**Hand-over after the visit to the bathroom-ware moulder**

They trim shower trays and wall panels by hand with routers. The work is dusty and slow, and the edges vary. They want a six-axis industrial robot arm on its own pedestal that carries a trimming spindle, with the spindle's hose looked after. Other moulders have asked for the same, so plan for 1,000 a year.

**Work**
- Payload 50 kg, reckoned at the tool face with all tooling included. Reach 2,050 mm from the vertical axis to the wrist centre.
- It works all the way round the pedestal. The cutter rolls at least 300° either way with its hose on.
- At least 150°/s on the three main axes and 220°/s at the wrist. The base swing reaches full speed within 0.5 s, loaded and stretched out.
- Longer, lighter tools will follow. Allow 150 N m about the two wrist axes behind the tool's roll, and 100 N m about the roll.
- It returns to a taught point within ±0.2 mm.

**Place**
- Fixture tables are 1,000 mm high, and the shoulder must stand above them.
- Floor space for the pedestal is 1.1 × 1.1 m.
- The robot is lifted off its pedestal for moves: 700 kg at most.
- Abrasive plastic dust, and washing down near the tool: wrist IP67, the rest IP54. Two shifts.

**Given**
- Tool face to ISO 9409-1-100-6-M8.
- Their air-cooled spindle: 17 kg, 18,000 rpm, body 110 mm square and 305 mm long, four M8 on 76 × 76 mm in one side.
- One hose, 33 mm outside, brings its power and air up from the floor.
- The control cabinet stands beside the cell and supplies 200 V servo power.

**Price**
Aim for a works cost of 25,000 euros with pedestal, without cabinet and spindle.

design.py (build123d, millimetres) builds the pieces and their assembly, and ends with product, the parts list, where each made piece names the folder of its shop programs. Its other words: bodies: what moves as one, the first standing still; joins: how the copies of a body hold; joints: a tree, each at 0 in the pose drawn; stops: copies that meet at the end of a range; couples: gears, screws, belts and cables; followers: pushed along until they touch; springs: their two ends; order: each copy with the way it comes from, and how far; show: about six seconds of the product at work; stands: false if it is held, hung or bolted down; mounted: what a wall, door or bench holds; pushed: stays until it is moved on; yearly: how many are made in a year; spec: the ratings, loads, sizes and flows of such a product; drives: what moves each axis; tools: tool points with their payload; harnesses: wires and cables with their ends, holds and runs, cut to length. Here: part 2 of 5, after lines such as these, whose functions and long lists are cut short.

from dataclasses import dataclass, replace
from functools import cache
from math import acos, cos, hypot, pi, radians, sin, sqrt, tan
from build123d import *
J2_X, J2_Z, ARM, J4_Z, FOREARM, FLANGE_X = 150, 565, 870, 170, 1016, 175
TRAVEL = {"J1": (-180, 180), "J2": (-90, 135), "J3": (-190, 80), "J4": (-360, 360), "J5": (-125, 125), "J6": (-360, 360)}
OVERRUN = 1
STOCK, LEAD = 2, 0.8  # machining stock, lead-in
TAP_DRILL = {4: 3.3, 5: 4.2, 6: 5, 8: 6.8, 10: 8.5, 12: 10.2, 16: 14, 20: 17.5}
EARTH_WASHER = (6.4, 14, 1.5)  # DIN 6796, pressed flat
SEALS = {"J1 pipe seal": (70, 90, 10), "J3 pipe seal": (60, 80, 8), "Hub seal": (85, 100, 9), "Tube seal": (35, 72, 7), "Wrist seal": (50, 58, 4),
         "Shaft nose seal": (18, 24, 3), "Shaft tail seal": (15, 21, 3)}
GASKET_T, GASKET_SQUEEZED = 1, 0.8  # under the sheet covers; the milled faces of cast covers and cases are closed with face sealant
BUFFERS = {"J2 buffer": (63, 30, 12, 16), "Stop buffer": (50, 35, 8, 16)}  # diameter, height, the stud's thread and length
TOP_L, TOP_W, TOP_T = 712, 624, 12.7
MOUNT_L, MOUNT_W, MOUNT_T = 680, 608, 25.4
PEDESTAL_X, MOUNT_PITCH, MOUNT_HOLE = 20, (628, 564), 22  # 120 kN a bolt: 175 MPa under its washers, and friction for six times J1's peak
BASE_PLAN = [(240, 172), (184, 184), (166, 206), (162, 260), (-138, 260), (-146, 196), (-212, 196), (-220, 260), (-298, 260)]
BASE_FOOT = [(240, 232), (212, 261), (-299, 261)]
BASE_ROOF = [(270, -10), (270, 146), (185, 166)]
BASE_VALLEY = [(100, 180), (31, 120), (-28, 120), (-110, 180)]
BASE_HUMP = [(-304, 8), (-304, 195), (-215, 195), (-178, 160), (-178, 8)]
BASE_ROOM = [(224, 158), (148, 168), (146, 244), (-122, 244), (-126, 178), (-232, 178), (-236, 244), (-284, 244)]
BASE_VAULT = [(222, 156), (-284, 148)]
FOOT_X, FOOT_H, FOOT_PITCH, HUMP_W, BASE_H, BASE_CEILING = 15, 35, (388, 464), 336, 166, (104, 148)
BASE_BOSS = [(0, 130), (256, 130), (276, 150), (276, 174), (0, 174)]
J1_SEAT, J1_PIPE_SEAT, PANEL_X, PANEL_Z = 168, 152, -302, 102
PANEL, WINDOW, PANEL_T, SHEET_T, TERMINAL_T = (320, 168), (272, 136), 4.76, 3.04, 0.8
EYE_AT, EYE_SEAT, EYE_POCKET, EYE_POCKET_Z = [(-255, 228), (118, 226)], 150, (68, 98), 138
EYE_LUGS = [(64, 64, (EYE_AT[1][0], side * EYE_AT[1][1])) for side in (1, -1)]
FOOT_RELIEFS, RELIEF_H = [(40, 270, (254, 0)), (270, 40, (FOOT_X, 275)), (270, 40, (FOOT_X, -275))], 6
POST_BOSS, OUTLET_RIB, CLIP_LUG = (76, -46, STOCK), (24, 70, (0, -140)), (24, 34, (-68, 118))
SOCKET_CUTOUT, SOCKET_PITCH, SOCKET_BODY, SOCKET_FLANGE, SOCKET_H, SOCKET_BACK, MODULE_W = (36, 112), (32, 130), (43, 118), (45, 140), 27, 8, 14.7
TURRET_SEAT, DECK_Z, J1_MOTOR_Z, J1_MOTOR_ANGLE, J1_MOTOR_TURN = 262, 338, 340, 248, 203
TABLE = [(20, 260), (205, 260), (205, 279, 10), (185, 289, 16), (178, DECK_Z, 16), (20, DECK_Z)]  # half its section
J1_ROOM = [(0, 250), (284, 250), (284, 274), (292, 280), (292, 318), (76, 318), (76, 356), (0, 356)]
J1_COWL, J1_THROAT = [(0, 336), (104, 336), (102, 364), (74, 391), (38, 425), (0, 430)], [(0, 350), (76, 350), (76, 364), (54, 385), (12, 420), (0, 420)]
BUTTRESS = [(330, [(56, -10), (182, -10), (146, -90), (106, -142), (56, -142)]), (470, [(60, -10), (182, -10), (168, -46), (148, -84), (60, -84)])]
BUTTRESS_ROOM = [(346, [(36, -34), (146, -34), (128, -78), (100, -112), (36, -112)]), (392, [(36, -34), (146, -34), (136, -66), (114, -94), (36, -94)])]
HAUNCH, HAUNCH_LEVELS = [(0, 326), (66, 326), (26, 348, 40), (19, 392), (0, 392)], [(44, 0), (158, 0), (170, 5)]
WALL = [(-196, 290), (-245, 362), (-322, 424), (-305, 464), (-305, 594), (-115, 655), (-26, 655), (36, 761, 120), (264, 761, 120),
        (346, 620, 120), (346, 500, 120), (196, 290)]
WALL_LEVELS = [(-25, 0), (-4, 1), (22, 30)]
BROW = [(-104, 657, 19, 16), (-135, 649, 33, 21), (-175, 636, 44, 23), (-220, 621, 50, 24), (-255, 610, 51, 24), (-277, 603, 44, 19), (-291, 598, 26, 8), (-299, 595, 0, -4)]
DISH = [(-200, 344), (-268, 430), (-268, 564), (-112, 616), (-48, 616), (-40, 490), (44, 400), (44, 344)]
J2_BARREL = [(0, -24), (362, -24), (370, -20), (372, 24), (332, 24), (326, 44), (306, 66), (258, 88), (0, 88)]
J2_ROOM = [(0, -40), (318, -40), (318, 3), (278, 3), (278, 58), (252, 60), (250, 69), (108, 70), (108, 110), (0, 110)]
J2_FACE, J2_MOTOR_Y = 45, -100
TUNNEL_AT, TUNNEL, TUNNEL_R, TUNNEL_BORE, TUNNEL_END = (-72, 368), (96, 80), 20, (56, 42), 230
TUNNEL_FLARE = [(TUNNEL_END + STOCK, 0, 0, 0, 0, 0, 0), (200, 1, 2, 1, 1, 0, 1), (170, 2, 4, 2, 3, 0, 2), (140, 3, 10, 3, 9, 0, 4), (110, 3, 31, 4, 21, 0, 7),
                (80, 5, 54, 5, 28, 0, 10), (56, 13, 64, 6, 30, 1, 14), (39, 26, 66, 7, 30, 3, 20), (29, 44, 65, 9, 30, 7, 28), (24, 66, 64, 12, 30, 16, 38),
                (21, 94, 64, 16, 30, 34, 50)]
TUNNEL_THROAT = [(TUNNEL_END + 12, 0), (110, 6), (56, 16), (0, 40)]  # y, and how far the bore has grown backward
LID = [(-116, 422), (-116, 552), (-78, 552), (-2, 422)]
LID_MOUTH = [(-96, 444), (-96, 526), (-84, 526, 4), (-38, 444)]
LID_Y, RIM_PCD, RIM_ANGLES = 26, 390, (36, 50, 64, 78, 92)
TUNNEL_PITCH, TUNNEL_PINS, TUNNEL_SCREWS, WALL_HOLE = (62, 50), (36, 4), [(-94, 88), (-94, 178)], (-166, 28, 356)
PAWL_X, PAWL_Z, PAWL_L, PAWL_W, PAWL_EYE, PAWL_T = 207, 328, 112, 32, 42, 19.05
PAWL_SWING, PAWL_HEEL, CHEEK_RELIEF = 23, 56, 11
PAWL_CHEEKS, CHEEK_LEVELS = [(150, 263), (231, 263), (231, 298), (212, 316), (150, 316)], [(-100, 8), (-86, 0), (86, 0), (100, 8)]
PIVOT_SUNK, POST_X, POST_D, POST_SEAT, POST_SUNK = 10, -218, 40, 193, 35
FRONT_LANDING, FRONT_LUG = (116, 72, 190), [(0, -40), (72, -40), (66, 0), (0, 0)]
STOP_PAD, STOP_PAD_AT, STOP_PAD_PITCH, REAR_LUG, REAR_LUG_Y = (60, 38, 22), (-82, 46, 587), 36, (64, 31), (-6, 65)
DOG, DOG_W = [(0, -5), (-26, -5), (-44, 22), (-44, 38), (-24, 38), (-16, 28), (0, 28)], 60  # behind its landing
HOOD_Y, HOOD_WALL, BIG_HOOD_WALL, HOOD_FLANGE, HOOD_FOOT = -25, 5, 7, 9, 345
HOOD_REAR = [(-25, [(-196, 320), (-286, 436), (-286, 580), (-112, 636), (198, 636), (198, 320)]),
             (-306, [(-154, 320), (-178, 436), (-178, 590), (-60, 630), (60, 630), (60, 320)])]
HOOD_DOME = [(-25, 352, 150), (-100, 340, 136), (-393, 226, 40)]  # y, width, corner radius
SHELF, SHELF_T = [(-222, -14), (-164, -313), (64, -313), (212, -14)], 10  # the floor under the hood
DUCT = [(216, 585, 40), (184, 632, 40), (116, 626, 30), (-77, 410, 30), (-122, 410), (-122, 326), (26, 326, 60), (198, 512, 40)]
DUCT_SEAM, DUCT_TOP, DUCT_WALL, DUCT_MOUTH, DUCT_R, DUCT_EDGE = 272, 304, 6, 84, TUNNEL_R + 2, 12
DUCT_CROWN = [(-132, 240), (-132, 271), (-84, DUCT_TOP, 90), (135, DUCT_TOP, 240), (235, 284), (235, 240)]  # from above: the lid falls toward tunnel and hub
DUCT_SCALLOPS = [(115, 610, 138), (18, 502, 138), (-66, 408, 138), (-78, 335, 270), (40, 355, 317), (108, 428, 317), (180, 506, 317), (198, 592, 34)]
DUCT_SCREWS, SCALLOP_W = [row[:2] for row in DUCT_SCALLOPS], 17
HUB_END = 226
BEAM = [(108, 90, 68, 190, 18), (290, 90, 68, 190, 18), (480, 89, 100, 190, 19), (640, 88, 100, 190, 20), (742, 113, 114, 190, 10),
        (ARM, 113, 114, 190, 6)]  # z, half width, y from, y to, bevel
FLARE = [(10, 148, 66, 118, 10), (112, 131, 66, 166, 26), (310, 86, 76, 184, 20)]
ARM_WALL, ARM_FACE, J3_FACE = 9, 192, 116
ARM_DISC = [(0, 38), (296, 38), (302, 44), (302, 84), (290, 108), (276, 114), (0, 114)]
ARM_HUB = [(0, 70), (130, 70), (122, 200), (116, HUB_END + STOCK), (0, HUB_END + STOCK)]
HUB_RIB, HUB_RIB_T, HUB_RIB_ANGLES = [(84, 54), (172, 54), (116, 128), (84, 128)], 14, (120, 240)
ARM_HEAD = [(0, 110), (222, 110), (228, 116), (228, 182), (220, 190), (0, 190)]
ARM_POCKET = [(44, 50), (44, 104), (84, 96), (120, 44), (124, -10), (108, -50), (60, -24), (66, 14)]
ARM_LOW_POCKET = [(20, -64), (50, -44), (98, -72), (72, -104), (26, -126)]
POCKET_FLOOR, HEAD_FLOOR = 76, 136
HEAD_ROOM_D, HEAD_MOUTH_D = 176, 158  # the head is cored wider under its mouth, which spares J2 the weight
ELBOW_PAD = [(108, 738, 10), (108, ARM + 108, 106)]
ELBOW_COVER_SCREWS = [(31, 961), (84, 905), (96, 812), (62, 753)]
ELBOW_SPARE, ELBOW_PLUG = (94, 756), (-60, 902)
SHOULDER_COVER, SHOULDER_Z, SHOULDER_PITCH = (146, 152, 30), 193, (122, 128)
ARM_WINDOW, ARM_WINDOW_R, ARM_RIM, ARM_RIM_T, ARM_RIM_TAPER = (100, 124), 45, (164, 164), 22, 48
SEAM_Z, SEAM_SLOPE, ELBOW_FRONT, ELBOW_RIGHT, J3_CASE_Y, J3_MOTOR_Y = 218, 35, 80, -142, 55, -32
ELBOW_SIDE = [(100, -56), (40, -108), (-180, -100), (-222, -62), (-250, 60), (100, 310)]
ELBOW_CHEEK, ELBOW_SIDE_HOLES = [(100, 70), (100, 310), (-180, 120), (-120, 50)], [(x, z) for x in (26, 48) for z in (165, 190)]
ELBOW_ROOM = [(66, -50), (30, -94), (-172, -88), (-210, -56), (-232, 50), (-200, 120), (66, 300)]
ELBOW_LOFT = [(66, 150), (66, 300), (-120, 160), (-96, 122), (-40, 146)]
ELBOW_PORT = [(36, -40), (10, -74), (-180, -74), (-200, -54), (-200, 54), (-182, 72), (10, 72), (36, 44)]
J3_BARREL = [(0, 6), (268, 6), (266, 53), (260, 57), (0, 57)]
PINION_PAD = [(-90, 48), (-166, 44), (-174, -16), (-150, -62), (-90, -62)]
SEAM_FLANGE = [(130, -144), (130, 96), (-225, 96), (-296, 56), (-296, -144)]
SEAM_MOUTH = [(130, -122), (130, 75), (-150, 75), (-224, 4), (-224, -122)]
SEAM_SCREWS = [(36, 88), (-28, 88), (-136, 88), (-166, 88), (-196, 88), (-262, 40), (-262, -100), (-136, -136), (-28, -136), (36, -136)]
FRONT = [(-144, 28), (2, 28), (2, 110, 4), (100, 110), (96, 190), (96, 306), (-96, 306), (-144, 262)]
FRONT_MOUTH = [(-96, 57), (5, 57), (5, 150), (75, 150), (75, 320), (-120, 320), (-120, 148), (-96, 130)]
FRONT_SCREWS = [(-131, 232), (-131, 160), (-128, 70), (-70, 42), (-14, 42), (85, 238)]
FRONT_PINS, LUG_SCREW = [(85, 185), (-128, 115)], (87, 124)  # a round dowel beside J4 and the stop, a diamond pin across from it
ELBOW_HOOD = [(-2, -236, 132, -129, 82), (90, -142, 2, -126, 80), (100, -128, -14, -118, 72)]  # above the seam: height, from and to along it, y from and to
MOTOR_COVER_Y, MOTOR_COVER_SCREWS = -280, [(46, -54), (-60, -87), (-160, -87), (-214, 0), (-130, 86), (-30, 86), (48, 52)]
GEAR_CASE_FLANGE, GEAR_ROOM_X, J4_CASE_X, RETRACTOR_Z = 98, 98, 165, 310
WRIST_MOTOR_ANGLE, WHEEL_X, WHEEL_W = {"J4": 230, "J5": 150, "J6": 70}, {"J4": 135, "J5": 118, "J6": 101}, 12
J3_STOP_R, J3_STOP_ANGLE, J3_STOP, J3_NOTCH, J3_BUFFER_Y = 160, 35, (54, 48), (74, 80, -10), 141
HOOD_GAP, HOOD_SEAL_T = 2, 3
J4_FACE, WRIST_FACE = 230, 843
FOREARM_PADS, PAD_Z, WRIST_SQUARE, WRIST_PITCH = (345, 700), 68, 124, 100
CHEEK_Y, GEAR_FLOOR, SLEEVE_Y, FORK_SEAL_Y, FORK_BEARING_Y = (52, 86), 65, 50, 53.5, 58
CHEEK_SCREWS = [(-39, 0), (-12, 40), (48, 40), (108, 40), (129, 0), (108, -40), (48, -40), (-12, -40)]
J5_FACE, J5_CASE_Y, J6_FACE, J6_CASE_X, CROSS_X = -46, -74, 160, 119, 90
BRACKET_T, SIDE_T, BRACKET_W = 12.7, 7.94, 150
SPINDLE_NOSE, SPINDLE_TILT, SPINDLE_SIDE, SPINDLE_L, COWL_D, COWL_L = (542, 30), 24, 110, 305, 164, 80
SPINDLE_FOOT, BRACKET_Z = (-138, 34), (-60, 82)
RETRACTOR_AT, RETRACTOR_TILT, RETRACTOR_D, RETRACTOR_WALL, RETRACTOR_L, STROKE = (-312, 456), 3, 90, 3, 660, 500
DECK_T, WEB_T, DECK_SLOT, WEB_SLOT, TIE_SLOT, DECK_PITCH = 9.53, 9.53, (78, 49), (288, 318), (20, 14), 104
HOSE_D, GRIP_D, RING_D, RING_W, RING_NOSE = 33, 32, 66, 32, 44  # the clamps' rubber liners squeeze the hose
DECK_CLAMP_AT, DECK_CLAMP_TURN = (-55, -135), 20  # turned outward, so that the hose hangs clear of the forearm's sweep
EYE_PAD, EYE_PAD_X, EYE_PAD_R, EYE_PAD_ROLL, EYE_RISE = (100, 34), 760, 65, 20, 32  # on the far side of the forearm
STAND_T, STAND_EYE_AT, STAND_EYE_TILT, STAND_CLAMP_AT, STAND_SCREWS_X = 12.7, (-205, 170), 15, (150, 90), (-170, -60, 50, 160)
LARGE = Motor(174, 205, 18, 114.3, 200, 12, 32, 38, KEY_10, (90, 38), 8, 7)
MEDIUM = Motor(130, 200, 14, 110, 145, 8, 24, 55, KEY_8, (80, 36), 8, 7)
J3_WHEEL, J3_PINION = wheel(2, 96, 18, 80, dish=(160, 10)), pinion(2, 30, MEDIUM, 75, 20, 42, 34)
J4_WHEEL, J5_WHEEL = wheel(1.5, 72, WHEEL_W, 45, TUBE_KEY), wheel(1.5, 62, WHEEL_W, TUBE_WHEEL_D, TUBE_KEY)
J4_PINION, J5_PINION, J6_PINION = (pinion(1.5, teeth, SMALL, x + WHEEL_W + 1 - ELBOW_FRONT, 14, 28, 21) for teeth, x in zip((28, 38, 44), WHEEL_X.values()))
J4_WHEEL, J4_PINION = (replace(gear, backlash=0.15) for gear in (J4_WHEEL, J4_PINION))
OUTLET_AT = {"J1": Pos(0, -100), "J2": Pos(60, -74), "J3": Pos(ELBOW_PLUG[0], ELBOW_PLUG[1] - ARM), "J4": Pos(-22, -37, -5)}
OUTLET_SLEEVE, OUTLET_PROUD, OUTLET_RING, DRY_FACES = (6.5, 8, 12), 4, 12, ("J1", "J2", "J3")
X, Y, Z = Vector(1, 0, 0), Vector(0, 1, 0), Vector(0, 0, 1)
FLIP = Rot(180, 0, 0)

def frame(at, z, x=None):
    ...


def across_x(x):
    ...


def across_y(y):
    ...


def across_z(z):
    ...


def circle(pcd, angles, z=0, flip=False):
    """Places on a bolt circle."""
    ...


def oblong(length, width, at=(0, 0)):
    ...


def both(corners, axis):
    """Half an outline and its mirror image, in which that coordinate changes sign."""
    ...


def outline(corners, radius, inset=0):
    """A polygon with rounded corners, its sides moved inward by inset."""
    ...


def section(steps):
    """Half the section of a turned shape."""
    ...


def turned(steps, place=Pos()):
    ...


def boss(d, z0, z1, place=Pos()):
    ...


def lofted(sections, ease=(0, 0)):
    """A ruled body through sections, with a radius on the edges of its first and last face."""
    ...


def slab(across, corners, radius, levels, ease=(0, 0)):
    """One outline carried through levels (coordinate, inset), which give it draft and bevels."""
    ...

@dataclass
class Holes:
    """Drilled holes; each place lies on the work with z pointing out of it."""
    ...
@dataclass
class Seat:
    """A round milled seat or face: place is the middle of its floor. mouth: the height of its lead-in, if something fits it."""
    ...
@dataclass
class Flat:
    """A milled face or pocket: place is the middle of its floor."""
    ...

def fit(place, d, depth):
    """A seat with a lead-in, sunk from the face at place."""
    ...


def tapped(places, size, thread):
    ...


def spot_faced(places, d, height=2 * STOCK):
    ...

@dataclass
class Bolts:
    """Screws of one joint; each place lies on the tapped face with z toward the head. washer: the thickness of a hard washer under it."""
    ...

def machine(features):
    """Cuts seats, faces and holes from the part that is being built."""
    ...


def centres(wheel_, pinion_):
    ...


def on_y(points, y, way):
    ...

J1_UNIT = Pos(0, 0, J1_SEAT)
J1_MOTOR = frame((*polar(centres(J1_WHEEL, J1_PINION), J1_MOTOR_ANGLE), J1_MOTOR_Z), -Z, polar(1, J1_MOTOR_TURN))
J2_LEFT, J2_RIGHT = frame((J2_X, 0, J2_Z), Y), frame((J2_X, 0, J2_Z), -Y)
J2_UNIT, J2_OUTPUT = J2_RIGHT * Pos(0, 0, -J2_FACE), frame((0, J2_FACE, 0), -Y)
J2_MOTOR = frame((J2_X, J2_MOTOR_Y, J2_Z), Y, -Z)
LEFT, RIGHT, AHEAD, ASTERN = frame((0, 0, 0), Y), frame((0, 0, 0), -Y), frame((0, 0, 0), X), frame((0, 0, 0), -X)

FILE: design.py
HEAD_LEFT, HEAD_RIGHT = Pos(0, 0, ARM) * LEFT, Pos(0, 0, ARM) * RIGHT
J3_UNIT, J3_OUTPUT = RIGHT * Pos(0, 0, -J3_FACE), HEAD_RIGHT * Pos(0, 0, -J3_FACE)
J3_MOTOR = frame((-centres(J3_WHEEL, J3_PINION), J3_MOTOR_Y, 0), Y)
J3_PIPE_AT = HEAD_RIGHT * Pos(0, 0, -HEAD_FLOOR)
J4_LINE = Pos(0, 0, J4_Z) * AHEAD
J4_UNIT, J4_OUTPUT = frame((J4_FACE, 0, J4_Z), -X), frame((J4_FACE, 0, 0), -X)
WRIST_SHAFT = {axis: J4_LINE * Rot(0, 0, a) * Pos(centres(J4_WHEEL, J4_PINION), 0, ELBOW_FRONT) for axis, a in WRIST_MOTOR_ANGLE.items()}
WRIST_MOTOR = {axis: frame(place.position, X, Z if axis == "J4" else -Z) for axis, place in WRIST_SHAFT.items()}
WRIST, NECK = Pos(FOREARM, 0, 0), FOREARM - WRIST_FACE
J5_UNIT, J6_UNIT = frame((0, J5_FACE, 0), -Y), frame((J6_FACE, 0, 0), -X)
SEAM = Pos(0, 0, SEAM_Z) * Rot(0, -SEAM_SLOPE, 0)
PANEL_AT = frame((PANEL_X, 0, PANEL_Z), -X, -Y)
PANEL_ON = PANEL_AT * Pos(0, 0, GASKET_SQUEEZED)
SPINDLE = Pos(SPINDLE_NOSE[0], 0, SPINDLE_NOSE[1]) * Rot(0, SPINDLE_TILT, 0)
SPINDLE_PAD = SPINDLE * frame((-SPINDLE_SIDE / 2, 0, sum(SPINDLE_FOOT) / 2), -X, Z)
RETRACTOR = Pos(RETRACTOR_AT[0], 0, RETRACTOR_AT[1]) * Rot(0, -RETRACTOR_TILT, 0) * AHEAD
HANGER = RETRACTOR * Pos(0, 0, 96)
J3_STOP_PLACE = Rot(0, -J3_STOP_ANGLE, 0) * Pos(J3_STOP_R, 0, 0)
J3_BUFFERS = [J3_STOP_PLACE * frame((0, J3_BUFFER_Y, way * J3_STOP[1] / 2), Z * way) for way in (1, -1)]
J2_ENDS, J3_ENDS = ((TRAVEL[axis][0] - OVERRUN, TRAVEL[axis][1] + OVERRUN) for axis in ("J2", "J3"))
# Where the buffers land on the lower arm; z points out of the iron.
J3_LANDINGS = [Pos(0, 0, ARM) * Rot(0, end, 0) * place * Pos(0, 0, BUFFERS["Stop buffer"][1]) * FLIP for end, place in zip(J3_ENDS, J3_BUFFERS)]
ARM_BACK, ARM_FORWARD = (Pos(J2_X, 0, J2_Z) * Rot(0, end, 0) for end in J2_ENDS)
J2_PAD, J2_LANDING = Pos(*STOP_PAD_AT), frame(FRONT_LANDING, X)
DOG_LANDING = ARM_BACK.inverse() * J2_PAD * frame((0, 0, STOP_PAD[2]), X, -Z)
J2_BUFFER = ARM_FORWARD * J2_LANDING * Pos(0, 0, BUFFERS["J2 buffer"][1]) * FLIP
PAWL_AT, POST_AT = frame((PAWL_X, 0, PAWL_Z), X), Pos(POST_X, 0, POST_SEAT)
EYES, FRONT_EYES = ([Pos(x, side * y, z) for side in (1, -1)] for (x, y), z in zip(EYE_AT, (EYE_SEAT, EYE_POCKET_Z)))
LUG_FACE = frame((CLIP_LUG[2][0] - CLIP_LUG[0] / 2, CLIP_LUG[2][1], 0), -X, Z)  # its screws are driven through the panel's window
# Feet of the hose's clamps and eyes; the hose runs along y.
STAND_AT = frame((0, -MOUNT_W / 2, 0), -Y)
STAND_CLAMP, STAND_EYE = Pos(*STAND_CLAMP_AT, STAND_T), Pos(*STAND_EYE_AT, STAND_T) * Rot(0, 0, 90 + STAND_EYE_TILT)
DECK_CLAMP = Pos(*DECK_CLAMP_AT, RETRACTOR_Z + DECK_T) * Rot(0, 0, 90 + DECK_CLAMP_TURN)
FOREARM_EYE = Rot(-EYE_PAD_ROLL, 0, 0) * frame((EYE_PAD_X, -EYE_PAD_R, 0), -Y) * Rot(0, 0, 90 + EYE_RISE)
HANGER_EYE = (48, -94)

MAIN_BUNDLE, ARM_BUNDLE = 25, 16
CLIPS = {"base": ("base", MAIN_BUNDLE, LUG_FACE * Pos(96, 0)),
         "turret": ("turret", MAIN_BUNDLE, frame((-122, -2, 500), -Y, Z)),
         "duct": ("turret", ARM_BUNDLE, frame((50, 260, 406), Y) * Rot(0, 0, 40)),
         "arm": ("arm", ARM_BUNDLE, frame((22, 128, 236), Y, X)),
         "elbow": ("elbow", ARM_BUNDLE, frame((22, -108, -12), Z, X))}
CLIP_BAND, CLIP_W = 3, 15

# Each grease room is filled with its vent open. J1 to J4 are filled on the motor's side and vent beyond the output face, so that new grease
# drives the old out of the reducer; J3 drains by a tube through the elbow cover's plug. J5 and J6 share the wrist's room, which is filled from both ends.
# Link, the place of the plug, and the depth of its passage
OUTLETS = {axis: place * OUTLET_AT[axis] for axis, place in zip(OUTLET_AT, (J1_UNIT, J2_OUTPUT, J3_OUTPUT, J4_OUTPUT))}
PORTS = {"J1 fill": ("turret", Pos(122, 66, DECK_Z - 1), 24), "J1 vent": ("base", frame((0, -179, 150), -Y), 79),
         "J2 fill": ("turret", J2_RIGHT * Pos(0, 112, 86), 20), "J2 vent": ("arm", OUTLETS["J2"] * FLIP * Pos(0, 0, POCKET_FLOOR - J2_FACE - 2), 30),
         "J3 fill": ("elbow", frame((126, 33, -29), X), 33), "J3 vent": ("arm", OUTLETS["J3"] * FLIP * Pos(0, 0, HEAD_FLOOR - J3_FACE - 0.5), 20),
         "J4 fill": ("elbow", Pos(108, -78, 247), 18), "J4 vent": ("forearm", Pos(246, OUTLETS["J4"].position.Y, 80), 43),
         "J5 fill": ("forearm", WRIST * Pos(0, 8, 41), 14), "J5 vent": ("forearm", WRIST * frame((0, 8, -41), -Z), 14),
         "J6 fill": ("wrist", frame((105, J5_CASE_Y + 1, 0), -Y), 54), "J6 vent": ("wrist", Pos(78, 75, 48), 22)}


def ports(*names):
    """Spot face, thread and passage of each plug."""
    rows = [PORTS[name][1:] for name in names]
    return [spot_faced([place for place, _ in rows], 16, 14), *(Holes([place], TAP_DRILL[8], depth, 8, 11 if depth > 18 else depth - 3) for place, depth in rows)]


def outlet_hole(axis, depth=OUTLET_PROUD + 1):
    return Holes([OUTLETS[axis]], OUTLET_SLEEVE[1] + 0.5, depth)


def clip_hole(name):
    return tapped([CLIPS[name][2]], 6, 11)


def screw_boss(place, height):
    return turned([(0, -height), (20 + height / 10, -height), (20, 0), (0, 0)], place)


def clip_boss(name, height):
    return screw_boss(CLIPS[name][2], height)


def motor_bolts(motor, length):
    return Bolts(motor.screw, length, motor.flange, circle(motor.pcd, range(45, 360, 90), flip=True))


def on_panel(at):
    return Pos(-at[0], at[1], PANEL_T)


MOUNT_BOLTS = Bolts(20, 70, MOUNT_T + TOP_T, [Pos(*p, -MOUNT_T - TOP_T) for p in oblong(*MOUNT_PITCH, (PEDESTAL_X, 0))]).on_washers()
BASE_BOLTS = Bolts(20, 60, FOOT_H + 1, [Pos(*p) for p in oblong(*FOOT_PITCH, (FOOT_X, 0))])
BLANKING_BOLTS = Bolts(16, 25, 0, FRONT_EYES)
PANEL_BOLTS = Bolts(6, 16, PANEL_T + GASKET_SQUEEZED, [Pos(x, y) for x in (-148, -60, 60, 148) for y in (-75, 75)])
# Each earth terminal has a screw of its own, and lies on bare iron under a spring washer: outside the base, inside it, and in the lower arm
EARTH_BOLT, BASE_EARTH_BOLT, ARM_EARTH_BOLT = (Bolts(6, 12, TERMINAL_T, [place], EARTH_WASHER[2]) for place in
                                               (frame((PANEL_X, -208, 70), -X), LUG_FACE * Pos(128, 0), frame((34, 128, 170), Y)))
SOCKET_BOLTS = Bolts(4, 10, 5, [Pos(*p) for p in oblong(*SOCKET_PITCH)])
BATTERY_BOLTS = Bolts(4, 10, 5, [Pos(0, y) for y in (-46, 46)])
FOOT_BOLTS, GLIDE_BOLTS = (Bolts(6, 16, 8, [Pos(x, 0) for x in (-half, half)]) for half in (36, 40))
STAND_BOLTS = Bolts(8, 25, STAND_T, [Pos(x, -MOUNT_T / 2) for x in STAND_SCREWS_X])
RING_BOLTS = Bolts(4, 40, RING_W, circle(55, (90, 270)))
J1_PIPE_BOLTS = Bolts(5, 16, 6, circle(86, range(45, 360, 90)))
J1_CARRIER_BOLTS = Bolts(12, 55, 36, circle(200, range(15, 360, 30), flip=True))
J1_CASE_BOLTS = Bolts(12, 90, 72, circle(318, [22.5 * k for k in range(16)], 94, True))
J1_WHEEL_BOLTS = Bolts(8, 25, 12, circle(134, range(0, 360, 60), 122))
J2_CASE_BOLTS = Bolts(12, 35, 15, circle(304, [22.5 * k for k in range(16)], 51, True))
J2_OUTER_BOLTS = Bolts(12, 50, 29, circle(210, [c + 12 * k for c in (30, 150, 270) for k in range(-2, 3)], flip=True))
J2_INNER_BOLTS = Bolts(16, 55, 29, circle(162, [c + k for c in (30, 150, 270) for k in (-11, 11)], flip=True))
LID_BOLTS = Bolts(6, 12, SHEET_T + GASKET_SQUEEZED, on_y([(-104, 540), (-104, 433), (-24, 433)], LID_Y, 1))
HOOD_BOLTS = Bolts(6, 16, HOOD_FLANGE - STOCK, on_y([(-258, 384), (-296, 480), (-294, 576), (-120, 646), (70, 738), (230, 738), (336, 560), (280, 420)], HOOD_Y, -1))
TUNNEL_BOLTS = Bolts(6, 16, DUCT_WALL, on_y(oblong(*TUNNEL_PITCH, TUNNEL_AT), TUNNEL_END, 1))
STOP_PAD_BOLTS = Bolts(6, 16, 5, [Pos(side * STOP_PAD_PITCH / 2, 0) for side in (-1, 1)])
# Two dowels, reamed with the J2 seat and with the bush's, keep the track of the hub's seal within 0.2 of the J2 axis
DUCT_PINS = on_y([(TUNNEL_AT[0] + side * TUNNEL_PINS[0], TUNNEL_AT[1] + side * TUNNEL_PINS[1]) for side in (1, -1)], TUNNEL_END, 1)
SPARE_BOLTS = Bolts(6, 8, 0, [Pos(*p, TUNNEL_AT[1] + TUNNEL[1] / 2 - 1) for p in TUNNEL_SCREWS])
DUCT_BOLTS = Bolts(6, 20, 8, on_y(DUCT_SCREWS, DUCT_SEAM, 1))
SHOULDER_BOLTS = Bolts(6, 40, SHOULDER_COVER[2] - 1, on_y(oblong(*SHOULDER_PITCH, (0, SHOULDER_Z)), ARM_FACE, 1))
ELBOW_COVER_BOLTS = Bolts(6, 12, SHEET_T + GASKET_SQUEEZED, on_y(both(ELBOW_COVER_SCREWS, 0), ARM_FACE, 1))
J3_CARRIER_BOLTS = Bolts(12, 40, HEAD_FLOOR - J3_FACE, circle(136, range(10, 360, 40), flip=True))
J3_CASE_BOLTS = Bolts(10, 65, 42, circle(225, [a for a in range(0, 360, 30) if a != 180], 61, True))
J3_WHEEL_BOLTS = Bolts(6, 20, 10, circle(112, range(0, 360, 60), 74))
J3_PIPE_BOLTS = Bolts(5, 12, 5, circle(78, range(45, 360, 90), flip=True))
# In the aluminium links the screws reach two diameters deep, and heads bear on hard washers.
FRONT_BOLTS = Bolts(10, 40, GEAR_CASE_FLANGE - ELBOW_FRONT - 1, [frame((ELBOW_FRONT, *p), X) for p in FRONT_SCREWS]).on_washers()
LUG_BOLT = Bolts(10, 90, 68, [frame((ELBOW_FRONT, *LUG_SCREW), X)]).on_washers()  # right through the root of J3's stop
CASE_PINS = [frame((ELBOW_FRONT, *p), X, Vector(0, *FRONT_PINS[1]) - Vector(0, *FRONT_PINS[0])) for p in FRONT_PINS]  # x runs from pin to pin
SEAM_BOLTS = Bolts(6, 16, 6, [Pos(*p) for p in SEAM_SCREWS])
MOTOR_COVER_BOLTS = Bolts(6, 16, 6, on_y(MOTOR_COVER_SCREWS, ELBOW_RIGHT, -1))
J4_CASE_BOLTS = Bolts(8, 30, 13, circle(186, [22.5 - WRIST_MOTOR_ANGLE["J4"] + 45 * k for k in range(8)], 65, True))
J4_CARRIER_BOLTS = Bolts(8, 75, 62, circle(151, range(18, 360, 36), flip=True)).on_washers()
WRIST_BOLTS = Bolts(10, 40, 17, [frame((-NECK, *p), -X) for p in oblong(WRIST_PITCH, WRIST_PITCH)]).on_washers()
J5_CARRIER_BOLTS = Bolts(6, 25, 12, circle(118, (-126, *range(-84, 85, 21), 126), flip=True)).on_washers()  # the neck takes the rest of the ring
J5_CASE_BOLTS = Bolts(6, 30, 16, circle(167, range(15, 360, 30), 28))
CHEEK_BOLTS = Bolts(5, 12, SHEET_T + GASKET_SQUEEZED, on_y(CHEEK_SCREWS, CHEEK_Y[1], 1))
J6_CASE_BOLTS = Bolts(5, 40, 31, circle(123, [c + k for c in range(45, 360, 90) for k in (-15, 0, 15)], 41, True))
J6_CARRIER_BOLTS = Bolts(6, 20, 8, circle(78, range(15, 360, 30), flip=True))
TOOL_BOLTS = Bolts(8, 25, BRACKET_T, circle(100, range(0, 360, 60)))
TOOL_PIN, FLANGE_PIN = circle(100, [90])[0], circle(52, [0])[0]
SPINDLE_BOLTS_AT = (-8, 0)
SPINDLE_BOLTS = Bolts(8, 25, BRACKET_T, [Pos(*p) for p in oblong(76, 76, SPINDLE_BOLTS_AT)])
DECK_BOLTS = Bolts(8, 25, DECK_T, [Pos(*p, RETRACTOR_Z) for p in oblong(32, DECK_PITCH, (126, 0))])  # beside the tube, for the driver


# ================================================================ castings
# Each has a skin and a room (both as cast, with stock), then seats that are milled and holes that are drilled.
def cast_piece(skin, room, features):
    with BuildPart() as piece:
        add(skin)
        add(room, mode=Mode.SUBTRACT)
        machine(features)
    return piece.part


@cache
def base_skin():
    with BuildPart() as skin:
        add(slab(across_z, both(BASE_PLAN, 1), 10, [(-STOCK, 1), (BASE_H + 4, 5)]))
        extrude(across_x(0) * outline(both(BASE_ROOF, 0), 30), 400, both=True, mode=Mode.INTERSECT)
        for side in (1, -1):
            add(slab(across_y, BASE_VALLEY, 16, [(side * 280, 0), (side * 180, 6)]), mode=Mode.SUBTRACT)
            add(slab(across_z, oblong(*EYE_POCKET, (EYE_AT[1][0], side * (EYE_AT[1][1] + 13))), 10, [(EYE_POCKET_Z + STOCK, 1), (BASE_H + 10, 0)]), mode=Mode.SUBTRACT)
        add(slab(across_z, both(BASE_FOOT, 1), 10, [(-STOCK, -1), (FOOT_H, 0)], (0, 3)))
        add(slab(across_y, BASE_HUMP, 6, [(-HUMP_W / 2, 0), (HUMP_W / 2, 0)], (4, 4)))
        revolve(section(BASE_BOSS), Axis.Z)
        add([boss(*POST_BOSS, POST_AT), boss(30, -12, STOCK, *EARTH_BOLT.places)])
        add([slab(across_z, oblong(*relief), 6, [(-10, 0), (RELIEF_H, 1)]) for relief in FOOT_RELIEFS], mode=Mode.SUBTRACT)
    return skin.part


@cache
def base_room():
    with BuildPart() as room:
        add(slab(across_z, both(BASE_ROOM, 1), 10, [(-STOCK - 10, 0), (BASE_CEILING[0], 3)], (0, 5)))
        add(slab(across_z, both(BASE_VAULT, 1), 20, [(60, 3), (BASE_CEILING[1], 5)], (0, 6)))
        add(slab(across_x, oblong(*WINDOW, (0, PANEL_Z)), 12, [(PANEL_X - 12, 0), (-205, 0)]))
        revolve(section(BASE_BOSS), Axis.Z, mode=Mode.SUBTRACT)
        add(boss(*POST_BOSS, POST_AT), mode=Mode.SUBTRACT)
        add([slab(across_z, oblong(*plan), 4, [(z, 0), (BASE_H, 0)], (3, 0)) for plan, z in ((CLIP_LUG, 58), (OUTLET_RIB, 136), *((lug, 90) for lug in EYE_LUGS))], mode=Mode.SUBTRACT)
        add(turned([(0, 120), (84, 120), (84, 130), (66, 140), (66, 184), (0, 184)]))
    return room.part


BASE_CLAMPING = [Pos(x, y, BASE_H + 30) for x, y in oblong(380, 250, (-5, 0))]  # tooling holes, plugged afterwards
BASE_SEATS = [Flat(frame((-30, 0, 0), -Z), 580, 560), Seat(Pos(0, 0, J1_SEAT + 4), 290, 4), fit(Pos(0, 0, J1_SEAT + 4), 250, 4),
              fit(J1_UNIT, 100, J1_SEAT - J1_PIPE_SEAT), Flat(PANEL_AT, 370, 220),
              Seat(POST_AT, 56, 4), fit(POST_AT, POST_D, POST_SUNK)]
BASE_HOLES = [spot_faced([p * Pos(0, 0, FOOT_H - STOCK) for p in BASE_BOLTS.places], 42), BASE_BOLTS.clear(),
              spot_faced(EYES, 54, 16), spot_faced(FRONT_EYES, 40), tapped(EYES + FRONT_EYES, 16, 31),
              J1_CARRIER_BOLTS.on(J1_UNIT).sunk(4), J1_CARRIER_BOLTS.on(J1_UNIT).clear(),
              J1_PIPE_BOLTS.on(Pos(0, 0, J1_PIPE_SEAT)).tapped(), PANEL_BOLTS.on(PANEL_AT).tapped(),
              spot_faced(EARTH_BOLT.places, 34), EARTH_BOLT.tapped(), outlet_hole("J1", 22), *ports("J1 vent")]
BASE_LUG_HOLES = [BASE_EARTH_BOLT.tapped(), clip_hole("base")]
BASE_FIRST = [Holes(BASE_CLAMPING, 8, 56)]


def make_base():
    return cast_piece(base_skin(), base_room(), BASE_FIRST + BASE_SEATS + BASE_HOLES + BASE_LUG_HOLES)

def pawl_room():
    """What the pawl sweeps. Its flanks are the cheeks that it stops on: they fall away below their heels, and run out behind it in a radius."""
    heel, top = ((PAWL_W / 2 / cos(radians(PAWL_SWING)) - z * tan(radians(PAWL_SWING)), z) for z in (-PAWL_HEEL, -24))
    flank_ = [(heel[0] + 40, heel[1] - 48), (*heel, 20), top]
    return [PAWL_AT * slab(across_z, both([*flank_, (top[0], PAWL_EYE / 2 + 7)], 0), 6, [(0, 0), (60, 0)]),
            PAWL_AT * slab(across_z, both(flank_, 0), 12, [(-CHEEK_RELIEF, 0), (60, 0)], (CHEEK_RELIEF - 1, 0))]


def tunnel_section(y, back, heel, forward, down, up, rounder):
    (front, foot), _, (rear, top), _ = oblong(*TUNNEL, TUNNEL_AT)
    return across_y(y) * outline([(front + forward, foot - down), (front + forward, top + up), (rear - back, top + up, TUNNEL_R + rounder),
                                  (rear - heel, foot - down)], TUNNEL_R)


def throat_section(y, back):
    return across_y(y) * outline(oblong(TUNNEL_BORE[0] + back, TUNNEL_BORE[1], (TUNNEL_AT[0] - back / 2, TUNNEL_AT[1])), 18)


def brow_section(x, edge, crest, hollow):
    return across_x(x) * outline([(-16, edge - 1), (crest, edge - 46, 8), (hollow, edge - 86, 120), (hollow - 4, edge - 146), (-16, edge - 146)], 3)


def rear_lug(y0, y1, inset=0):
    return slab(across_y, oblong(*REAR_LUG, (STOP_PAD_AT[0], STOP_PAD_AT[2] - REAR_LUG[1] / 2)), 3, [(y0, inset), (y1, inset)])


@cache
def turret_skin():
    with BuildPart() as skin:
        revolve(Plane.XZ * outline(TABLE, 2), Axis.Z)
        add(slab(across_y, WALL, 14, WALL_LEVELS))
        loft([brow_section(*row) for row in BROW])
        add(turned(J2_BARREL, J2_RIGHT))
        add(slab(across_y, oblong(180, 180, (J2_X, J2_Z)), 16, [(-80, 0), (J2_MOTOR_Y - STOCK, 1)]))
        loft([J1_MOTOR * Pos(0, 0, z) * outline(oblong(side, side), r) for z, side, r in ((-STOCK, 180, 24), (26, 180, 24), (70, 128, 56))], ruled=True)
        loft([tunnel_section(*row) for row in TUNNEL_FLARE])
        add(slab(across_y, LID, 10, [(10, -2), (LID_Y, -1)]))
        add(boss(112, 330, 350))
        add(turned(J1_COWL) & Solid.make_box(120, 60, 120, Plane((-60, 0, 320))))
        add(lofted([across_z(z) * outline(corners, 10) for z, corners in BUTTRESS]))
        add(lofted([across_z(z) * outline(corners, 12) for z, corners in BUTTRESS_ROOM], (6, 6)), mode=Mode.SUBTRACT)
        add(slab(across_x, HAUNCH, 2, HAUNCH_LEVELS))
        add(slab(across_z, SHELF, 20, [(DECK_Z - SHELF_T, 1), (DECK_Z, 0)], (3, 0)))
        add(turned(FRONT_LUG, J2_BUFFER))
        add(rear_lug(*REAR_LUG_Y))
        add(slab(across_y, PAWL_CHEEKS, 6, CHEEK_LEVELS))
        add(boss(52, -50, 0, PAWL_AT))
        add([*pawl_room(), boss(68, 0, 20, J2_BUFFER)], mode=Mode.SUBTRACT)
    return skin.part


@cache
def turret_room():
    with BuildPart() as room:
        add(slab(across_y, DISH, 20, [(HOOD_Y - 10, 0), (8, 2)], (0, 5)))
        add([boss(112, 330, 350), clip_boss("turret", 16), rear_lug(REAR_LUG_Y[0], 20, -20)], mode=Mode.SUBTRACT)
        loft([throat_section(*row) for row in TUNNEL_THROAT], ruled=True)
        add(slab(across_y, LID_MOUTH, 8, [(0, 0), (LID_Y + 12, 0)]))
        revolve(section(J1_ROOM), Axis.Z)
        inner_screw = min(motor_bolts(LARGE, 35).on(J1_MOTOR).places, key=lambda place: place.position.length)
        add(turned([(0, -31), (9, -31), (26, -20), (0, -20)], inner_screw), mode=Mode.SUBTRACT)  # keeps its hole blind
        revolve(section(J1_THROAT), Axis.Z)
        add(boss(106, -12, 57, J1_MOTOR))
        add(turned(J2_ROOM, J2_RIGHT))
    return room.part


TURRET_CLAMPING = circle(RIM_PCD, (*RIM_ANGLES[1::2], 146, 161), 290)  # tooling holes
TURRET_FIRST = [Holes(TURRET_CLAMPING, 7, 32)]
TURRET_UNDER = frame((0, 0, TURRET_SEAT), -Z)
TURRET_SEATS = [Seat(TURRET_UNDER, 424, 4), fit(TURRET_UNDER, 290, 18), fit(frame((0, 0, 318), -Z), 115, 13),
                Seat(frame((0, 0, 332.5), -Z), 109, 2), fit(frame((0, 0, 332.5), -Z), 90, 10.5),
                Flat(J1_MOTOR * FLIP * Rot(0, 0, 90), 184, 184, radius=25), fit(J1_MOTOR * FLIP, LARGE.pilot, 8),
                Seat(J2_LEFT * Pos(0, 0, -6), 327, 33), fit(J2_LEFT * Pos(0, 0, -6), 284, 51),
                Flat(frame((TUNNEL_AT[0], TUNNEL_END, TUNNEL_AT[1]), Y), 130, 110),
                Flat(J2_MOTOR * FLIP, 200, 200), fit(J2_MOTOR * FLIP, LARGE.pilot, 8)]
# One screw of the J1 case lies under the pinion; its hole is tapped right through.
UNDER_PINION = min(J1_CASE_BOLTS.places, key=lambda place: (place.position - J1_MOTOR.position).length)
TURRET_HOLES = [replace(J1_CASE_BOLTS, places=[place for place in J1_CASE_BOLTS.places if place is not UNDER_PINION]).on(J1_UNIT).tapped(),
                tapped([J1_UNIT * UNDER_PINION], 12, 26), Holes(circle(RIM_PCD, RIM_ANGLES[::2], 290), 7, 32), tapped([J2_BUFFER], 12, 20),
                Holes([PAWL_AT], 20, PIVOT_SUNK), tapped([PAWL_AT * Pos(0, 0, -PIVOT_SUNK)], 16, 26),
                SPARE_BOLTS.sunk(4), SPARE_BOLTS.tapped(), spot_faced([frame(WALL_HOLE, Y)], 11, 28), tapped([frame(WALL_HOLE, Y)], 6, 10),
                STOP_PAD_BOLTS.on(J2_PAD).tapped(), motor_bolts(LARGE, 35).on(J1_MOTOR).tapped(),
                J2_CASE_BOLTS.on(J2_UNIT).tapped(), motor_bolts(LARGE, 35).on(J2_MOTOR).tapped(), LID_BOLTS.tapped(),
                HOOD_BOLTS.tapped(), TUNNEL_BOLTS.tapped(), Holes(DUCT_PINS, 6, 12, ream=True), clip_hole("turret"), *ports("J1 fill", "J2 fill")]


def make_turret():
    return cast_piece(turret_skin(), turret_room(), TURRET_FIRST + TURRET_SEATS + TURRET_HOLES)


def turret_hood_body(inset):
    """The box over the J1 motor and the dome over the J2 motor."""
    def level(y):
        return across_y(y + (inset if y < -200 else 2 * inset if y == HOOD_Y else 0))

    with BuildPart() as shape:
        add(lofted([level(y) * outline(corners, 24, inset) for y, corners in HOOD_REAR], (0, 14 - inset)))
        add(lofted([level(y) * outline(oblong(w, w, (J2_X, J2_Z - (16 if y < -200 else 0))), r, inset) for y, w, r in HOOD_DOME], (0, 18 - inset)))
    return shape.part


@cache
def turret_hood_skin():
    with BuildPart() as skin:
        add(turret_hood_body(0))
        add(slab(across_y, WALL, 14, [(HOOD_Y + STOCK, 0), (HOOD_Y + STOCK - HOOD_FLANGE, 0.3)]))
        split(bisect_by=across_z(HOOD_FOOT))
    return skin.part


@cache
def turret_hood_room():
    return turret_hood_body(BIG_HOOD_WALL)


TURRET_HOOD_SEATS = [Flat(frame((10, HOOD_Y, 550), Y), 720, 470)]
TURRET_HOOD_HOLES = [HOOD_BOLTS.clear()]


def make_turret_hood():
    return cast_piece(turret_hood_skin(), turret_hood_room(), TURRET_HOOD_SEATS + TURRET_HOOD_HOLES)


def duct_bosses(d):
    return [boss(d, -60, 60, place) for place in DUCT_BOLTS.places]


@cache
def cable_duct_skin():
    return slab(across_y, DUCT, DUCT_R, [(DUCT_SEAM + STOCK, 0), (TUNNEL_END - STOCK, 2)], (0, 3))


@cache
def cable_duct_room():
    with BuildPart() as room:
        add(slab(across_y, DUCT, DUCT_R, [(DUCT_SEAM + 12, DUCT_WALL), (TUNNEL_END + DUCT_WALL, DUCT_WALL + 1)], (0, 3)))
        add([*duct_bosses(20), clip_boss("duct", 28)], mode=Mode.SUBTRACT)
        add(boss(DUCT_MOUTH - 2 * STOCK, TUNNEL_END - 12, TUNNEL_END + 12, J2_LEFT))
        add(slab(across_y, oblong(*TUNNEL_BORE, TUNNEL_AT), 18, [(TUNNEL_END - 12, 0.5), (TUNNEL_END + 12, -0.5)]))
    return room.part


CABLE_DUCT_SEATS = [Flat(frame((40, TUNNEL_END, 476), -Y), 390, 350), Flat(frame((40, DUCT_SEAM, 476), Y), 390, 350),
                    fit(J2_RIGHT * Pos(0, 0, -TUNNEL_END), DUCT_MOUTH, DUCT_WALL + 1)]
CABLE_DUCT_HOLES = [TUNNEL_BOLTS.clear(), Holes([place * FLIP for place in DUCT_PINS], 6, DUCT_WALL + 4, ream=True), DUCT_BOLTS.tapped(), clip_hole("duct")]


def make_cable_duct():
    return cast_piece(cable_duct_skin(), cable_duct_room(), CABLE_DUCT_SEATS + CABLE_DUCT_HOLES)


def duct_lid_body(start, inset):
    with BuildPart() as shape:
        add(slab(across_y, DUCT, DUCT_R, [(start, inset), (DUCT_TOP + 2, inset + 1.2)]))
        extrude(outline(DUCT_CROWN, 2, inset), 700, dir=Z, mode=Mode.INTERSECT)
        crown = [face for face in shape.faces() if face.normal_at().Y > 0.5]
        fillet([edge for face in crown for edge in face.edges() if sum(edge in other.edges() for other in crown) == 1], DUCT_EDGE - inset)
    return shape.part


@cache
def duct_lid_skin():
    scallop = slab(across_z, oblong(40, SCALLOP_W, (20 - SCALLOP_W / 2, 0)), 8, [(DUCT_BOLTS.grip + 1, 0), (40, -1)])
    with BuildPart() as skin:
        add(duct_lid_body(DUCT_SEAM - STOCK, 0))
        add([place * Rot(0, 0, -row[2]) * scallop for place, row in zip(DUCT_BOLTS.places, DUCT_SCALLOPS)], mode=Mode.SUBTRACT)
    return skin.part


@cache
def duct_lid_room():
    with BuildPart() as room:
        add(duct_lid_body(DUCT_SEAM - 12, DUCT_WALL))
        add(duct_bosses(SCALLOP_W + 2 * DUCT_WALL), mode=Mode.SUBTRACT)
    return room.part


DUCT_LID_SEATS = [Flat(frame((40, DUCT_SEAM, 476), -Y), 390, 350)]
DUCT_LID_HOLES = [spot_faced(DUCT_BOLTS.heads(), 13), DUCT_BOLTS.clear()]


def make_duct_lid():
    return cast_piece(duct_lid_skin(), duct_lid_room(), DUCT_LID_SEATS + DUCT_LID_HOLES)


ARM_CLAMPING = [Rot(0, a, 0) * Pos(0, 122, 134) * LEFT for a in HUB_RIB_ANGLES]


def beam_section(z, half, y0, y1, bevel, inset=0):
    corners = [(half - bevel, y0), (half, y0 + bevel), (half, y1 - bevel), (half - bevel, y1)]
    return across_z(z) * outline(both(corners, 0), bevel * 0.8, inset)


def stop_notches(wall):
    """The hollows in the arm's inner edges that J3's buffers land in, with a wall round them"""
    length, width, shift = J3_NOTCH
    notch = slab(across_y, oblong(length, 120, (0, 60)), 12, [(side * (width / 2 + wall), -wall) for side in (-1, 1)], (3, 3))
    return [Pos(0, shift) * place * notch for place in J3_LANDINGS]


@cache
def lower_arm_skin():
    with BuildPart() as skin:
        add(turned(ARM_DISC, LEFT))
        loft([beam_section(*row) for row in FLARE], ruled=True)
        for pocket in (ARM_POCKET, [(-x, z) for x, z in ARM_POCKET], both(ARM_LOW_POCKET, 0)):
            add(slab(across_y, pocket, 14, [(POCKET_FLOOR, 0), (200, -3)], (3, 0)), mode=Mode.SUBTRACT)
        loft([beam_section(*row) for row in BEAM], ruled=True)
        add(turned(ARM_HUB, LEFT))
        add([Rot(0, a, 0) * slab(across_x, HUB_RIB, 4, [(-HUB_RIB_T / 2, 0), (HUB_RIB_T / 2, 0)], (3, 3)) for a in HUB_RIB_ANGLES])
        add(slab(across_y, oblong(76, 110, (0, 60)), 8, [(70, 0), (214, 2)], (0, 5)))
        add(turned(ARM_HEAD, HEAD_LEFT))
        add(slab(across_y, both(ELBOW_PAD, 0), 10, [(180, 0), (ARM_FACE + STOCK, 0.5)]))
        add(slab(across_y, oblong(*SHOULDER_COVER[:2], (0, SHOULDER_Z)), 10, [(170, -1), (ARM_FACE + STOCK, 0)]))
        add(DOG_LANDING * slab(across_z, DOG, 3, [(-DOG_W / 2, 0), (DOG_W / 2, 0)]))
        add(boss(BUFFERS["J2 buffer"][0], -46, 0, J2_LANDING))
        add(boss(70, 0, 20, J2_LANDING), mode=Mode.SUBTRACT)
        add(stop_notches(0), mode=Mode.SUBTRACT)
        add([boss(28, -42, 0, place) for place in ARM_CLAMPING])
    return skin.part


@cache
def lower_arm_room():
    # Toward the head the floor rises above the seat of J3's carrier screws
    rows = [(122, *BEAM[0][1:]), *BEAM[1:4], (742, 92, 125, 182, 18), (810, 74, HEAD_FLOOR + 2 * STOCK - ARM_WALL, 182, 18)]
    with BuildPart() as room:
        loft([beam_section(*row, ARM_WALL) for row in rows], ruled=True)
        add(slab(across_y, oblong(*ARM_RIM, (0, SHOULDER_Z)), 12, [(ARM_FACE - ARM_RIM_T, 0), (ARM_FACE - 10, -ARM_RIM_TAPER)]), mode=Mode.SUBTRACT)
        add([boss(22, -24, 0, place) for place in SHOULDER_BOLTS.places + ELBOW_COVER_BOLTS.places], mode=Mode.SUBTRACT)
        add([clip_boss("arm", 54), screw_boss(*ARM_EARTH_BOLT.places, 54)], mode=Mode.SUBTRACT)
        add(stop_notches(2 * ARM_WALL), mode=Mode.SUBTRACT)
        add(turned([(0, 92), (88, 92), (102, 100), (100, 200), (93, 212), (93, 240), (0, 240)], LEFT))
        add(slab(across_z, oblong(54, 86, (0, 161)), 12, [(0, 0), (100, 0)]))
        add(slab(across_z, oblong(54, 64, (0, 148)), 12, [(90, 1), (140, 1)]))
        add(slab(across_y, oblong(*ARM_WINDOW, (0, SHOULDER_Z)), ARM_WINDOW_R, [(160, 0), (ARM_FACE + 14, 0)]))
        add(turned([(0, 98), (54, 98), (54, HEAD_FLOOR + STOCK), (HEAD_ROOM_D, HEAD_FLOOR + STOCK), (HEAD_MOUTH_D, ARM_FACE + 14),
                    (0, ARM_FACE + 14)], HEAD_LEFT))
        add(slab(across_y, oblong(90, 80, (0, 806)), 20, [(170, 0), (ARM_FACE + 14, 0)]))
    return room.part


LOWER_ARM_SEATS = [Seat(RIGHT * Pos(0, 0, -40), 312, 4), fit(RIGHT * Pos(0, 0, -40), 245, J2_FACE - 40),
                   Seat(HEAD_RIGHT * Pos(0, 0, -112), 236, 4), fit(HEAD_RIGHT * Pos(0, 0, -112), 176, J3_FACE - 112),
                   Flat(frame((0, ARM_FACE, 858), Y), 250, 270), Flat(frame((0, ARM_FACE, SHOULDER_Z + 8), Y), 180, 170),
                   Seat(HEAD_LEFT * Pos(0, 0, HEAD_FLOOR), 158, 4), fit(HEAD_LEFT * Pos(0, 0, HEAD_FLOOR), 62, 21),
                   Seat(LEFT * Pos(0, 0, HUB_END), 124, 4), fit(LEFT * Pos(0, 0, HUB_END), *SEALS["Hub seal"][1:])]
LOWER_ARM_HOLES = [*(hole for bolts in (J2_OUTER_BOLTS, J2_INNER_BOLTS) for hole in (bolts.on(J2_OUTPUT).sunk(8), bolts.on(J2_OUTPUT).clear())),
                   J3_CARRIER_BOLTS.on(J3_OUTPUT).clear(), J3_PIPE_BOLTS.on(J3_PIPE_AT).tapped(), SHOULDER_BOLTS.tapped(), ELBOW_COVER_BOLTS.tapped(),
                   tapped(on_y(both([ELBOW_SPARE], 0), ARM_FACE, 1), 8, 12),
                   clip_hole("arm"), ARM_EARTH_BOLT.tapped(), outlet_hole("J2"), outlet_hole("J3"), *ports("J2 vent", "J3 vent")]
LOWER_ARM_FIRST = [Holes(ARM_CLAMPING, TAP_DRILL[10], 86, 10, 16)]


def make_lower_arm():
    return cast_piece(lower_arm_skin(), lower_arm_room(), LOWER_ARM_FIRST + LOWER_ARM_SEATS + LOWER_ARM_HOLES)


@cache
def shoulder_cover_skin():
    length, width, height = SHOULDER_COVER
    return slab(across_y, oblong(length, width, (0, SHOULDER_Z)), 10, [(ARM_FACE - STOCK, 0), (ARM_FACE + height, 1.5)], (0, 4))


@cache
def shoulder_cover_room():
    length, width, height = SHOULDER_COVER
    with BuildPart() as room:
        add(slab(across_y, oblong(length, width, (0, SHOULDER_Z)), 10, [(ARM_FACE - 12, 6), (ARM_FACE + height - 6, 7)]))
        add([boss(20, -20, 40, place) for place in SHOULDER_BOLTS.places], mode=Mode.SUBTRACT)
    return room.part


SHOULDER_COVER_SEATS = [Flat(frame((0, ARM_FACE, SHOULDER_Z), -Y), 180, 180)]
SHOULDER_COVER_HOLES = [SHOULDER_BOLTS.sunk(3), SHOULDER_BOLTS.clear()]


def make_shoulder_cover():
    return cast_piece(shoulder_cover_skin(), shoulder_cover_room(), SHOULDER_COVER_SEATS + SHOULDER_COVER_HOLES)


def front_bosses():
    return [boss(21, -36, 0, place) for place in FRONT_BOLTS.places + LUG_BOLT.places]


@cache
def elbow_housing_skin():
    with BuildPart() as skin:
        add(slab(across_y, ELBOW_SIDE, 24, [(ELBOW_RIGHT - STOCK, 0), (-6, 0), (22, 18)]))
        add(slab(across_y, ELBOW_CHEEK, 20, [(0, 1), (88, 2)], (0, 8)))
        add(SEAM * slab(across_z, SEAM_FLANGE, 14, [(-16, 0), (10, 0)], (4, 0)))
        add(slab(across_x, FRONT, 12, [(ELBOW_FRONT - 22, 1), (ELBOW_FRONT + 10, 1)]))
        add(front_bosses())
        split(bisect_by=Plane(SEAM).offset(STOCK), keep=Keep.BOTTOM)
        split(bisect_by=across_x(ELBOW_FRONT + STOCK), keep=Keep.BOTTOM)
        add(boss(253, J3_CASE_Y + 1, 120, LEFT), mode=Mode.SUBTRACT)
        add(turned(J3_BARREL, LEFT))
        add(slab(across_y, PINION_PAD, 14, [(4, -16), (54, 0)], (0, 6)))
    return skin.part


@cache
def elbow_housing_room():
    with BuildPart() as room:
        add(slab(across_y, ELBOW_ROOM, 16, [(ELBOW_RIGHT + 16, 0), (-10, 0), (8, 12)]))
        add(slab(across_y, ELBOW_LOFT, 8, [(-20, 1), (77, 1)]))
        split(bisect_by=Plane(SEAM).offset(-14), keep=Keep.BOTTOM)
        add(SEAM * slab(across_z, SEAM_MOUTH, 14, [(-18, 0), (12, 0)]))
        add(slab(across_x, FRONT_MOUTH, 8, [(50, 0), (ELBOW_FRONT + 12, 0)]))
        add(J3_MOTOR * slab(across_z, oblong(130, 130), 16, [(-STOCK, 0), (44, -1)]), mode=Mode.SUBTRACT)
        add([boss(112, -2, 20, LEFT), clip_boss("elbow", 87)], mode=Mode.SUBTRACT)
        add(front_bosses(), mode=Mode.SUBTRACT)
        add(slab(across_y, ELBOW_PORT, 16, [(ELBOW_RIGHT - 12, 0), (ELBOW_RIGHT + 20, 0)]))
        add(turned([(0, -12), (66, -12), (66, 21), (202, 21), (202, 44), (198, 46), (198, 70), (0, 70)], LEFT))
        add(turned([(0, -12), (104, -12), (104, 30), (74, 46), (72, 78), (0, 78)], J3_MOTOR))
    return room.part


ELBOW_HOUSING_SEATS = [Flat(frame((-85, ELBOW_RIGHT, -4), -Y), 350, 216, 8), Flat(J3_MOTOR * FLIP, 132, 132, radius=16), fit(J3_MOTOR * FLIP, MEDIUM.pilot, 7),
                       Seat(LEFT * Pos(0, 0, J3_CASE_Y), 252, 4), fit(LEFT * Pos(0, 0, J3_CASE_Y), 204, 11), fit(LEFT * Pos(0, 0, 21), 95, 10),
                       Seat(LEFT * Pos(0, 0, 10), 90, 2), fit(LEFT * Pos(0, 0, 10), 80, 8),
                       Flat(frame((ELBOW_FRONT, -82, 80), X), 174, 130), Flat(frame((ELBOW_FRONT, -28, 200), X), 278, 184),
                       Flat(SEAM * Pos(-90, -25, 0), 440, 270)]
ELBOW_HOUSING_HOLES = [J3_CASE_BOLTS.on(J3_UNIT).tapped(), motor_bolts(MEDIUM, 30).on(J3_MOTOR).tapped(), FRONT_BOLTS.tapped(), LUG_BOLT.tapped(),
                       Holes(CASE_PINS, 8, 12, ream=True), SEAM_BOLTS.on(SEAM).tapped(), MOTOR_COVER_BOLTS.tapped(), clip_hole("elbow"), *ports("J3 fill"),
                       tapped(on_y(ELBOW_SIDE_HOLES, 88, 1), 6, 6)]


def make_elbow_housing():
    return cast_piece(elbow_housing_skin(), elbow_housing_room(), ELBOW_HOUSING_SEATS + ELBOW_HOUSING_HOLES)


def elbow_hood_body(inset):
    """In the axes of the seam."""
    def level(height, x0, x1, y0, y1):
        corners = [(x1 + 0.8 * inset, y0), (x1 + 0.8 * inset, y1), (x0 + 26, y1), (x0, y1 - 26), (x0, y0)]
        return across_z(height - inset) * outline(corners, 12, inset)

    return lofted([level(*row) for row in ELBOW_HOOD])


HOOD_FRONT = Plane(SEAM.inverse() * across_x(ELBOW_FRONT - HOOD_GAP).location)


@cache
def elbow_hood_skin():
    with BuildPart() as skin:
        add(elbow_hood_body(0))
        add(slab(across_z, SEAM_FLANGE, 14, [(-STOCK, 0), (6, 0.3)]))
        split(bisect_by=HOOD_FRONT, keep=Keep.BOTTOM)
    return skin.part


@cache
def elbow_hood_room():
    return elbow_hood_body(HOOD_WALL)


ELBOW_HOOD_SEATS = [Flat(frame((-90, -25, 0), -Z), 440, 270)]
ELBOW_HOOD_HOLES = [SEAM_BOLTS.clear()]


def make_elbow_hood():
    return cast_piece(elbow_hood_skin(), elbow_hood_room(), ELBOW_HOOD_SEATS + ELBOW_HOOD_HOLES)
